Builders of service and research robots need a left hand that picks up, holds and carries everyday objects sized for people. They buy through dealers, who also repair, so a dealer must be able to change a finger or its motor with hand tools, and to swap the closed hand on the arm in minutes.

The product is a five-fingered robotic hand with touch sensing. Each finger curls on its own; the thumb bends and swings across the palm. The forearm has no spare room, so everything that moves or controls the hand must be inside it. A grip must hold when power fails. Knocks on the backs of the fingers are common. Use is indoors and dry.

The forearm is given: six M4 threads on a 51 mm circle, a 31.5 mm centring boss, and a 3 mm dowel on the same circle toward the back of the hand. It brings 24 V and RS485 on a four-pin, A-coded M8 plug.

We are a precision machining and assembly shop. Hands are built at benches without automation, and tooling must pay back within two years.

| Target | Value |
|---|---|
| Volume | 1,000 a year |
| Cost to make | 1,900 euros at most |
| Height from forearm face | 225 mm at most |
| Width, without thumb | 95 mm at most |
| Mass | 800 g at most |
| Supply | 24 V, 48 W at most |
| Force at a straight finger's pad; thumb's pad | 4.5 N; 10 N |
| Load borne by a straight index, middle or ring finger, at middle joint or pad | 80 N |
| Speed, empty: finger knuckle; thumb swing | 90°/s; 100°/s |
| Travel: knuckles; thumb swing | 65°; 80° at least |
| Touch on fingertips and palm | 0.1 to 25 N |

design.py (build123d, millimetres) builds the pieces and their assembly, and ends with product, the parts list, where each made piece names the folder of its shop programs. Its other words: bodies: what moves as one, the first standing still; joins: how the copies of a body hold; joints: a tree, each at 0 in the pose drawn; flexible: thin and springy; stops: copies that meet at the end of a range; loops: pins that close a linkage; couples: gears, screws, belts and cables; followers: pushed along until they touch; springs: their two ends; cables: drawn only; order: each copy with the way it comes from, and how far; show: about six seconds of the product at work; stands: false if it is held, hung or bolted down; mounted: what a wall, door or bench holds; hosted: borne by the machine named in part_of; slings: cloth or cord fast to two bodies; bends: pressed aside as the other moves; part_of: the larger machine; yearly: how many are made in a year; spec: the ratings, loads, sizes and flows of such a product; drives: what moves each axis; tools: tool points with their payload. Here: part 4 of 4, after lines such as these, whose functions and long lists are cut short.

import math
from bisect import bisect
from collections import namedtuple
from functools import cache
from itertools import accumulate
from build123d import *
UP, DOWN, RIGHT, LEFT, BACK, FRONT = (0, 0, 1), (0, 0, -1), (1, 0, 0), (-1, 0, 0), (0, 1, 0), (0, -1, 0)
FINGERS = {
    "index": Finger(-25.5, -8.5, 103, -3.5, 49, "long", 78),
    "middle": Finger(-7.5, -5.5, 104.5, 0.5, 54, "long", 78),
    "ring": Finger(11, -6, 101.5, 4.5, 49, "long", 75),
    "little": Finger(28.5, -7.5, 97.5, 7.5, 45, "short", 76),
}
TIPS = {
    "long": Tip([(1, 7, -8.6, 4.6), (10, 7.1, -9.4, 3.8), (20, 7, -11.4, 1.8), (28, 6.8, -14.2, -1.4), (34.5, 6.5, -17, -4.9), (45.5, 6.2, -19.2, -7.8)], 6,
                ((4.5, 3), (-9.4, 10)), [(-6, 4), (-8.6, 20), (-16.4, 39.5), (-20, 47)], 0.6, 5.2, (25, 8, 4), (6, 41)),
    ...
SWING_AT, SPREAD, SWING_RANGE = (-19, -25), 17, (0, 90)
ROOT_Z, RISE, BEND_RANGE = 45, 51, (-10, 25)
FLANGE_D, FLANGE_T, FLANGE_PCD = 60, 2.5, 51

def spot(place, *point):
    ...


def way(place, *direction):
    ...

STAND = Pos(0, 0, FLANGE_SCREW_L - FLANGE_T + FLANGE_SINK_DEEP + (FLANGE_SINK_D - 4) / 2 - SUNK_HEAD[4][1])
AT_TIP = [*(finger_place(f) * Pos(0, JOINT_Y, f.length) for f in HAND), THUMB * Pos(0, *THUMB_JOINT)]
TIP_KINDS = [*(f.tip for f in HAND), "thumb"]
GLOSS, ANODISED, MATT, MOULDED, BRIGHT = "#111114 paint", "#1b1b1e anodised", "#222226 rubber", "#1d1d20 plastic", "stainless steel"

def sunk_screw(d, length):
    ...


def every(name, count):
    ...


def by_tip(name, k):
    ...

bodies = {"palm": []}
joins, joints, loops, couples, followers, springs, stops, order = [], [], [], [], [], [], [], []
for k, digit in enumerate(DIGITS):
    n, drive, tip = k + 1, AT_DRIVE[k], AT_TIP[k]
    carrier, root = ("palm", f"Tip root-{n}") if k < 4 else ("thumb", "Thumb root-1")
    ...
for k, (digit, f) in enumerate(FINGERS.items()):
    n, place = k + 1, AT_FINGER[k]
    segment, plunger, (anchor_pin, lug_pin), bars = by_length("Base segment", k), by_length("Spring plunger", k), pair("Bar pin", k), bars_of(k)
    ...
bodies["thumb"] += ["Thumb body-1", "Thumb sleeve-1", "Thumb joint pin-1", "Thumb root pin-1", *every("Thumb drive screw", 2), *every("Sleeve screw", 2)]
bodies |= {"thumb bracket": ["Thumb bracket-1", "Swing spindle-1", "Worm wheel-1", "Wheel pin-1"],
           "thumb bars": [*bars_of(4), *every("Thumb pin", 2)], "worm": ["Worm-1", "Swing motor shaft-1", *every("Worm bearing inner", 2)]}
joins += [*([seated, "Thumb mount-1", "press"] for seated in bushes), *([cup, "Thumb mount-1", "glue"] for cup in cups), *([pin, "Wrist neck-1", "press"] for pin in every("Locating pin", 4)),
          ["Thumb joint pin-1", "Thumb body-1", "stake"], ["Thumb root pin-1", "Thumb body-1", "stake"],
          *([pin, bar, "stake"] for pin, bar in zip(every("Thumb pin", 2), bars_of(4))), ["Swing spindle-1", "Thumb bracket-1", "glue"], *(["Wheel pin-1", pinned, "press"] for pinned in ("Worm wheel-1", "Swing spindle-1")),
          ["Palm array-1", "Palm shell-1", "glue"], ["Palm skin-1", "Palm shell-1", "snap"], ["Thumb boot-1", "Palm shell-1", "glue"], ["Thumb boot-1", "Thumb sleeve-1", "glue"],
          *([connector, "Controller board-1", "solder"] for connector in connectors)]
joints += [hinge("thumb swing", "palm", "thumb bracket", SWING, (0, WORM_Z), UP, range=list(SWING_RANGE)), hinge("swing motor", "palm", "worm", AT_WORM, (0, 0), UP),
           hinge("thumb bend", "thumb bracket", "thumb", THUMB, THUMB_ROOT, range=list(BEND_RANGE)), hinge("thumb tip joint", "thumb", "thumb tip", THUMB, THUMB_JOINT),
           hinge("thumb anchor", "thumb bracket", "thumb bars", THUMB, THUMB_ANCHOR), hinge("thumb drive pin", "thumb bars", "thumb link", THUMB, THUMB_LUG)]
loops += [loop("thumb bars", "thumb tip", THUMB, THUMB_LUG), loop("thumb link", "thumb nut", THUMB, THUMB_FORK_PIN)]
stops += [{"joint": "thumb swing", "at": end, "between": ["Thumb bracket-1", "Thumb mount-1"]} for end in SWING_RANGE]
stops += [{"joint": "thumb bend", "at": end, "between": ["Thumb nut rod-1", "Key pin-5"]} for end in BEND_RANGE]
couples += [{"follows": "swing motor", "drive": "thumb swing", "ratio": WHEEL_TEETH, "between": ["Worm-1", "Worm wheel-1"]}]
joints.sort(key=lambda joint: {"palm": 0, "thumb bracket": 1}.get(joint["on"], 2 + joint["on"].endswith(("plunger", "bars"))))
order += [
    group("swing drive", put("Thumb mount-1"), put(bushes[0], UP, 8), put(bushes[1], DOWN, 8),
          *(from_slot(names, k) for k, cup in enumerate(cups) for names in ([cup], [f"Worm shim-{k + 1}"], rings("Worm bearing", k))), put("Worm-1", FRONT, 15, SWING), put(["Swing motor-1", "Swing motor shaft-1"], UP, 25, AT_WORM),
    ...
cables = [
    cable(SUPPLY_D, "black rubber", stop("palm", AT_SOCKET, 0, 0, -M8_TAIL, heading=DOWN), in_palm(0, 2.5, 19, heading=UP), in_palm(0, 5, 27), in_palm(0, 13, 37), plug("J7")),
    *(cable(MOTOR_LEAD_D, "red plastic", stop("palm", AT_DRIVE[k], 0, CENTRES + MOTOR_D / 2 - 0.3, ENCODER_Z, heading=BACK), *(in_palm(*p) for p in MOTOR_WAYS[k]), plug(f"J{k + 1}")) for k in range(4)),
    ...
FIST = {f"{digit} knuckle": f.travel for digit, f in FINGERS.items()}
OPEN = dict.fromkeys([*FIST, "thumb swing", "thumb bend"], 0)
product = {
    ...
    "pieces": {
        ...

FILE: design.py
        "Thumb drive screw": sunk_screw(2, 5), "Housing screw": sunk_screw(2, 6), "Knuckle screw": sunk_screw(2.5, 8), "Rim screw": sunk_screw(2, 6), "Neck screw": sunk_screw(3, 8),
        "Flange screw": {**sunk_screw(4, 8), "finish": BRIGHT, "hosted": True},
    },
    "bodies": bodies, "joins": joins, "joints": joints, "loops": loops, "couples": couples, "followers": followers, "springs": springs, "stops": stops, "cables": cables, "order": order,
    "slings": [["Thumb boot-1", "palm", "thumb"]],
    "bends": [["Thumb boot-1", "Thumb bracket-1"], ["Thumb boot-1", "Thumb pin-1"]],
    # At the limit of the mean current, with 0.15 of friction in the thread and at the worst lever: a finger 94 N x 10.7 mm, the thumb 164 N x 11.9 mm, less 10% in guide and pins
    # Rated takes 0.6 A at most, 2 W in the winding, for the second that a grip takes; after it, screws and worm hold without current.
    "drives": [*({"joint": f"{digit} knuckle", "by": [f"Finger motor-{k + 1}", f"Finger motor shaft-{k + 1}"], "rated": 0.7, "peak": 0.85, "speed": 90} for k, digit in enumerate(FINGERS)),
               {"joint": "thumb bend", "by": ["Thumb motor-1", "Thumb motor shaft-1"], "rated": 1.4, "peak": 1.7, "speed": 40},
               {"joint": "thumb swing", "by": ["Swing motor-1", "Swing motor shaft-1"], "rated": 0.8, "peak": 1, "speed": 100}],
    "tools": [{"on": by_tip("Finger cap", k), "at": spot(STAND * AT_TIP[k], 0, *TIPS[kind].facet[2]), "payload_kg": 0.45 if k < 4 else 1} for k, kind in enumerate(TIP_KINDS)],
    "show": [{"move": {"thumb swing": 62, "thumb bend": 4, "index knuckle": 33}, "seconds": 1.2}, {"move": OPEN, "seconds": 0.9}, {"move": {**FIST, "index knuckle": 62, "thumb bend": BEND_RANGE[0]}, "seconds": 1},
             {"move": OPEN, "seconds": 1}, {"move": {"thumb swing": SWING_RANGE[1], "thumb bend": BEND_RANGE[1]}, "seconds": 1}, {"move": OPEN, "seconds": 1}],
    "stands": False, "mounted": ["Wrist flange-1", *every("Flange screw", 6)], "part_of": "robot arm",
    "spec": {"grams": 640, "volts": 24, "watts": 48,
             "mates": [["Wrist flange-1", f"PCD {FLANGE_PCD}"]],
             "loads": [{"on": "Long base segment-1", "newtons": 80, "way": BACK, "at": spot(STAND * AT_TIP[1], 0, 0, 0)},  # 8 kg on a straight finger, at its middle joint or on its pad; 10 N on the thumb's pad
                       *({"on": by_tip("Sensor seat", k), "newtons": newtons, "way": way(AT_TIP[k], *BACK), "at": spot(STAND * AT_TIP[k], 0, *TIPS[TIP_KINDS[k]].facet[2])} for k, newtons in ((1, 80), (4, 10)))]},
}
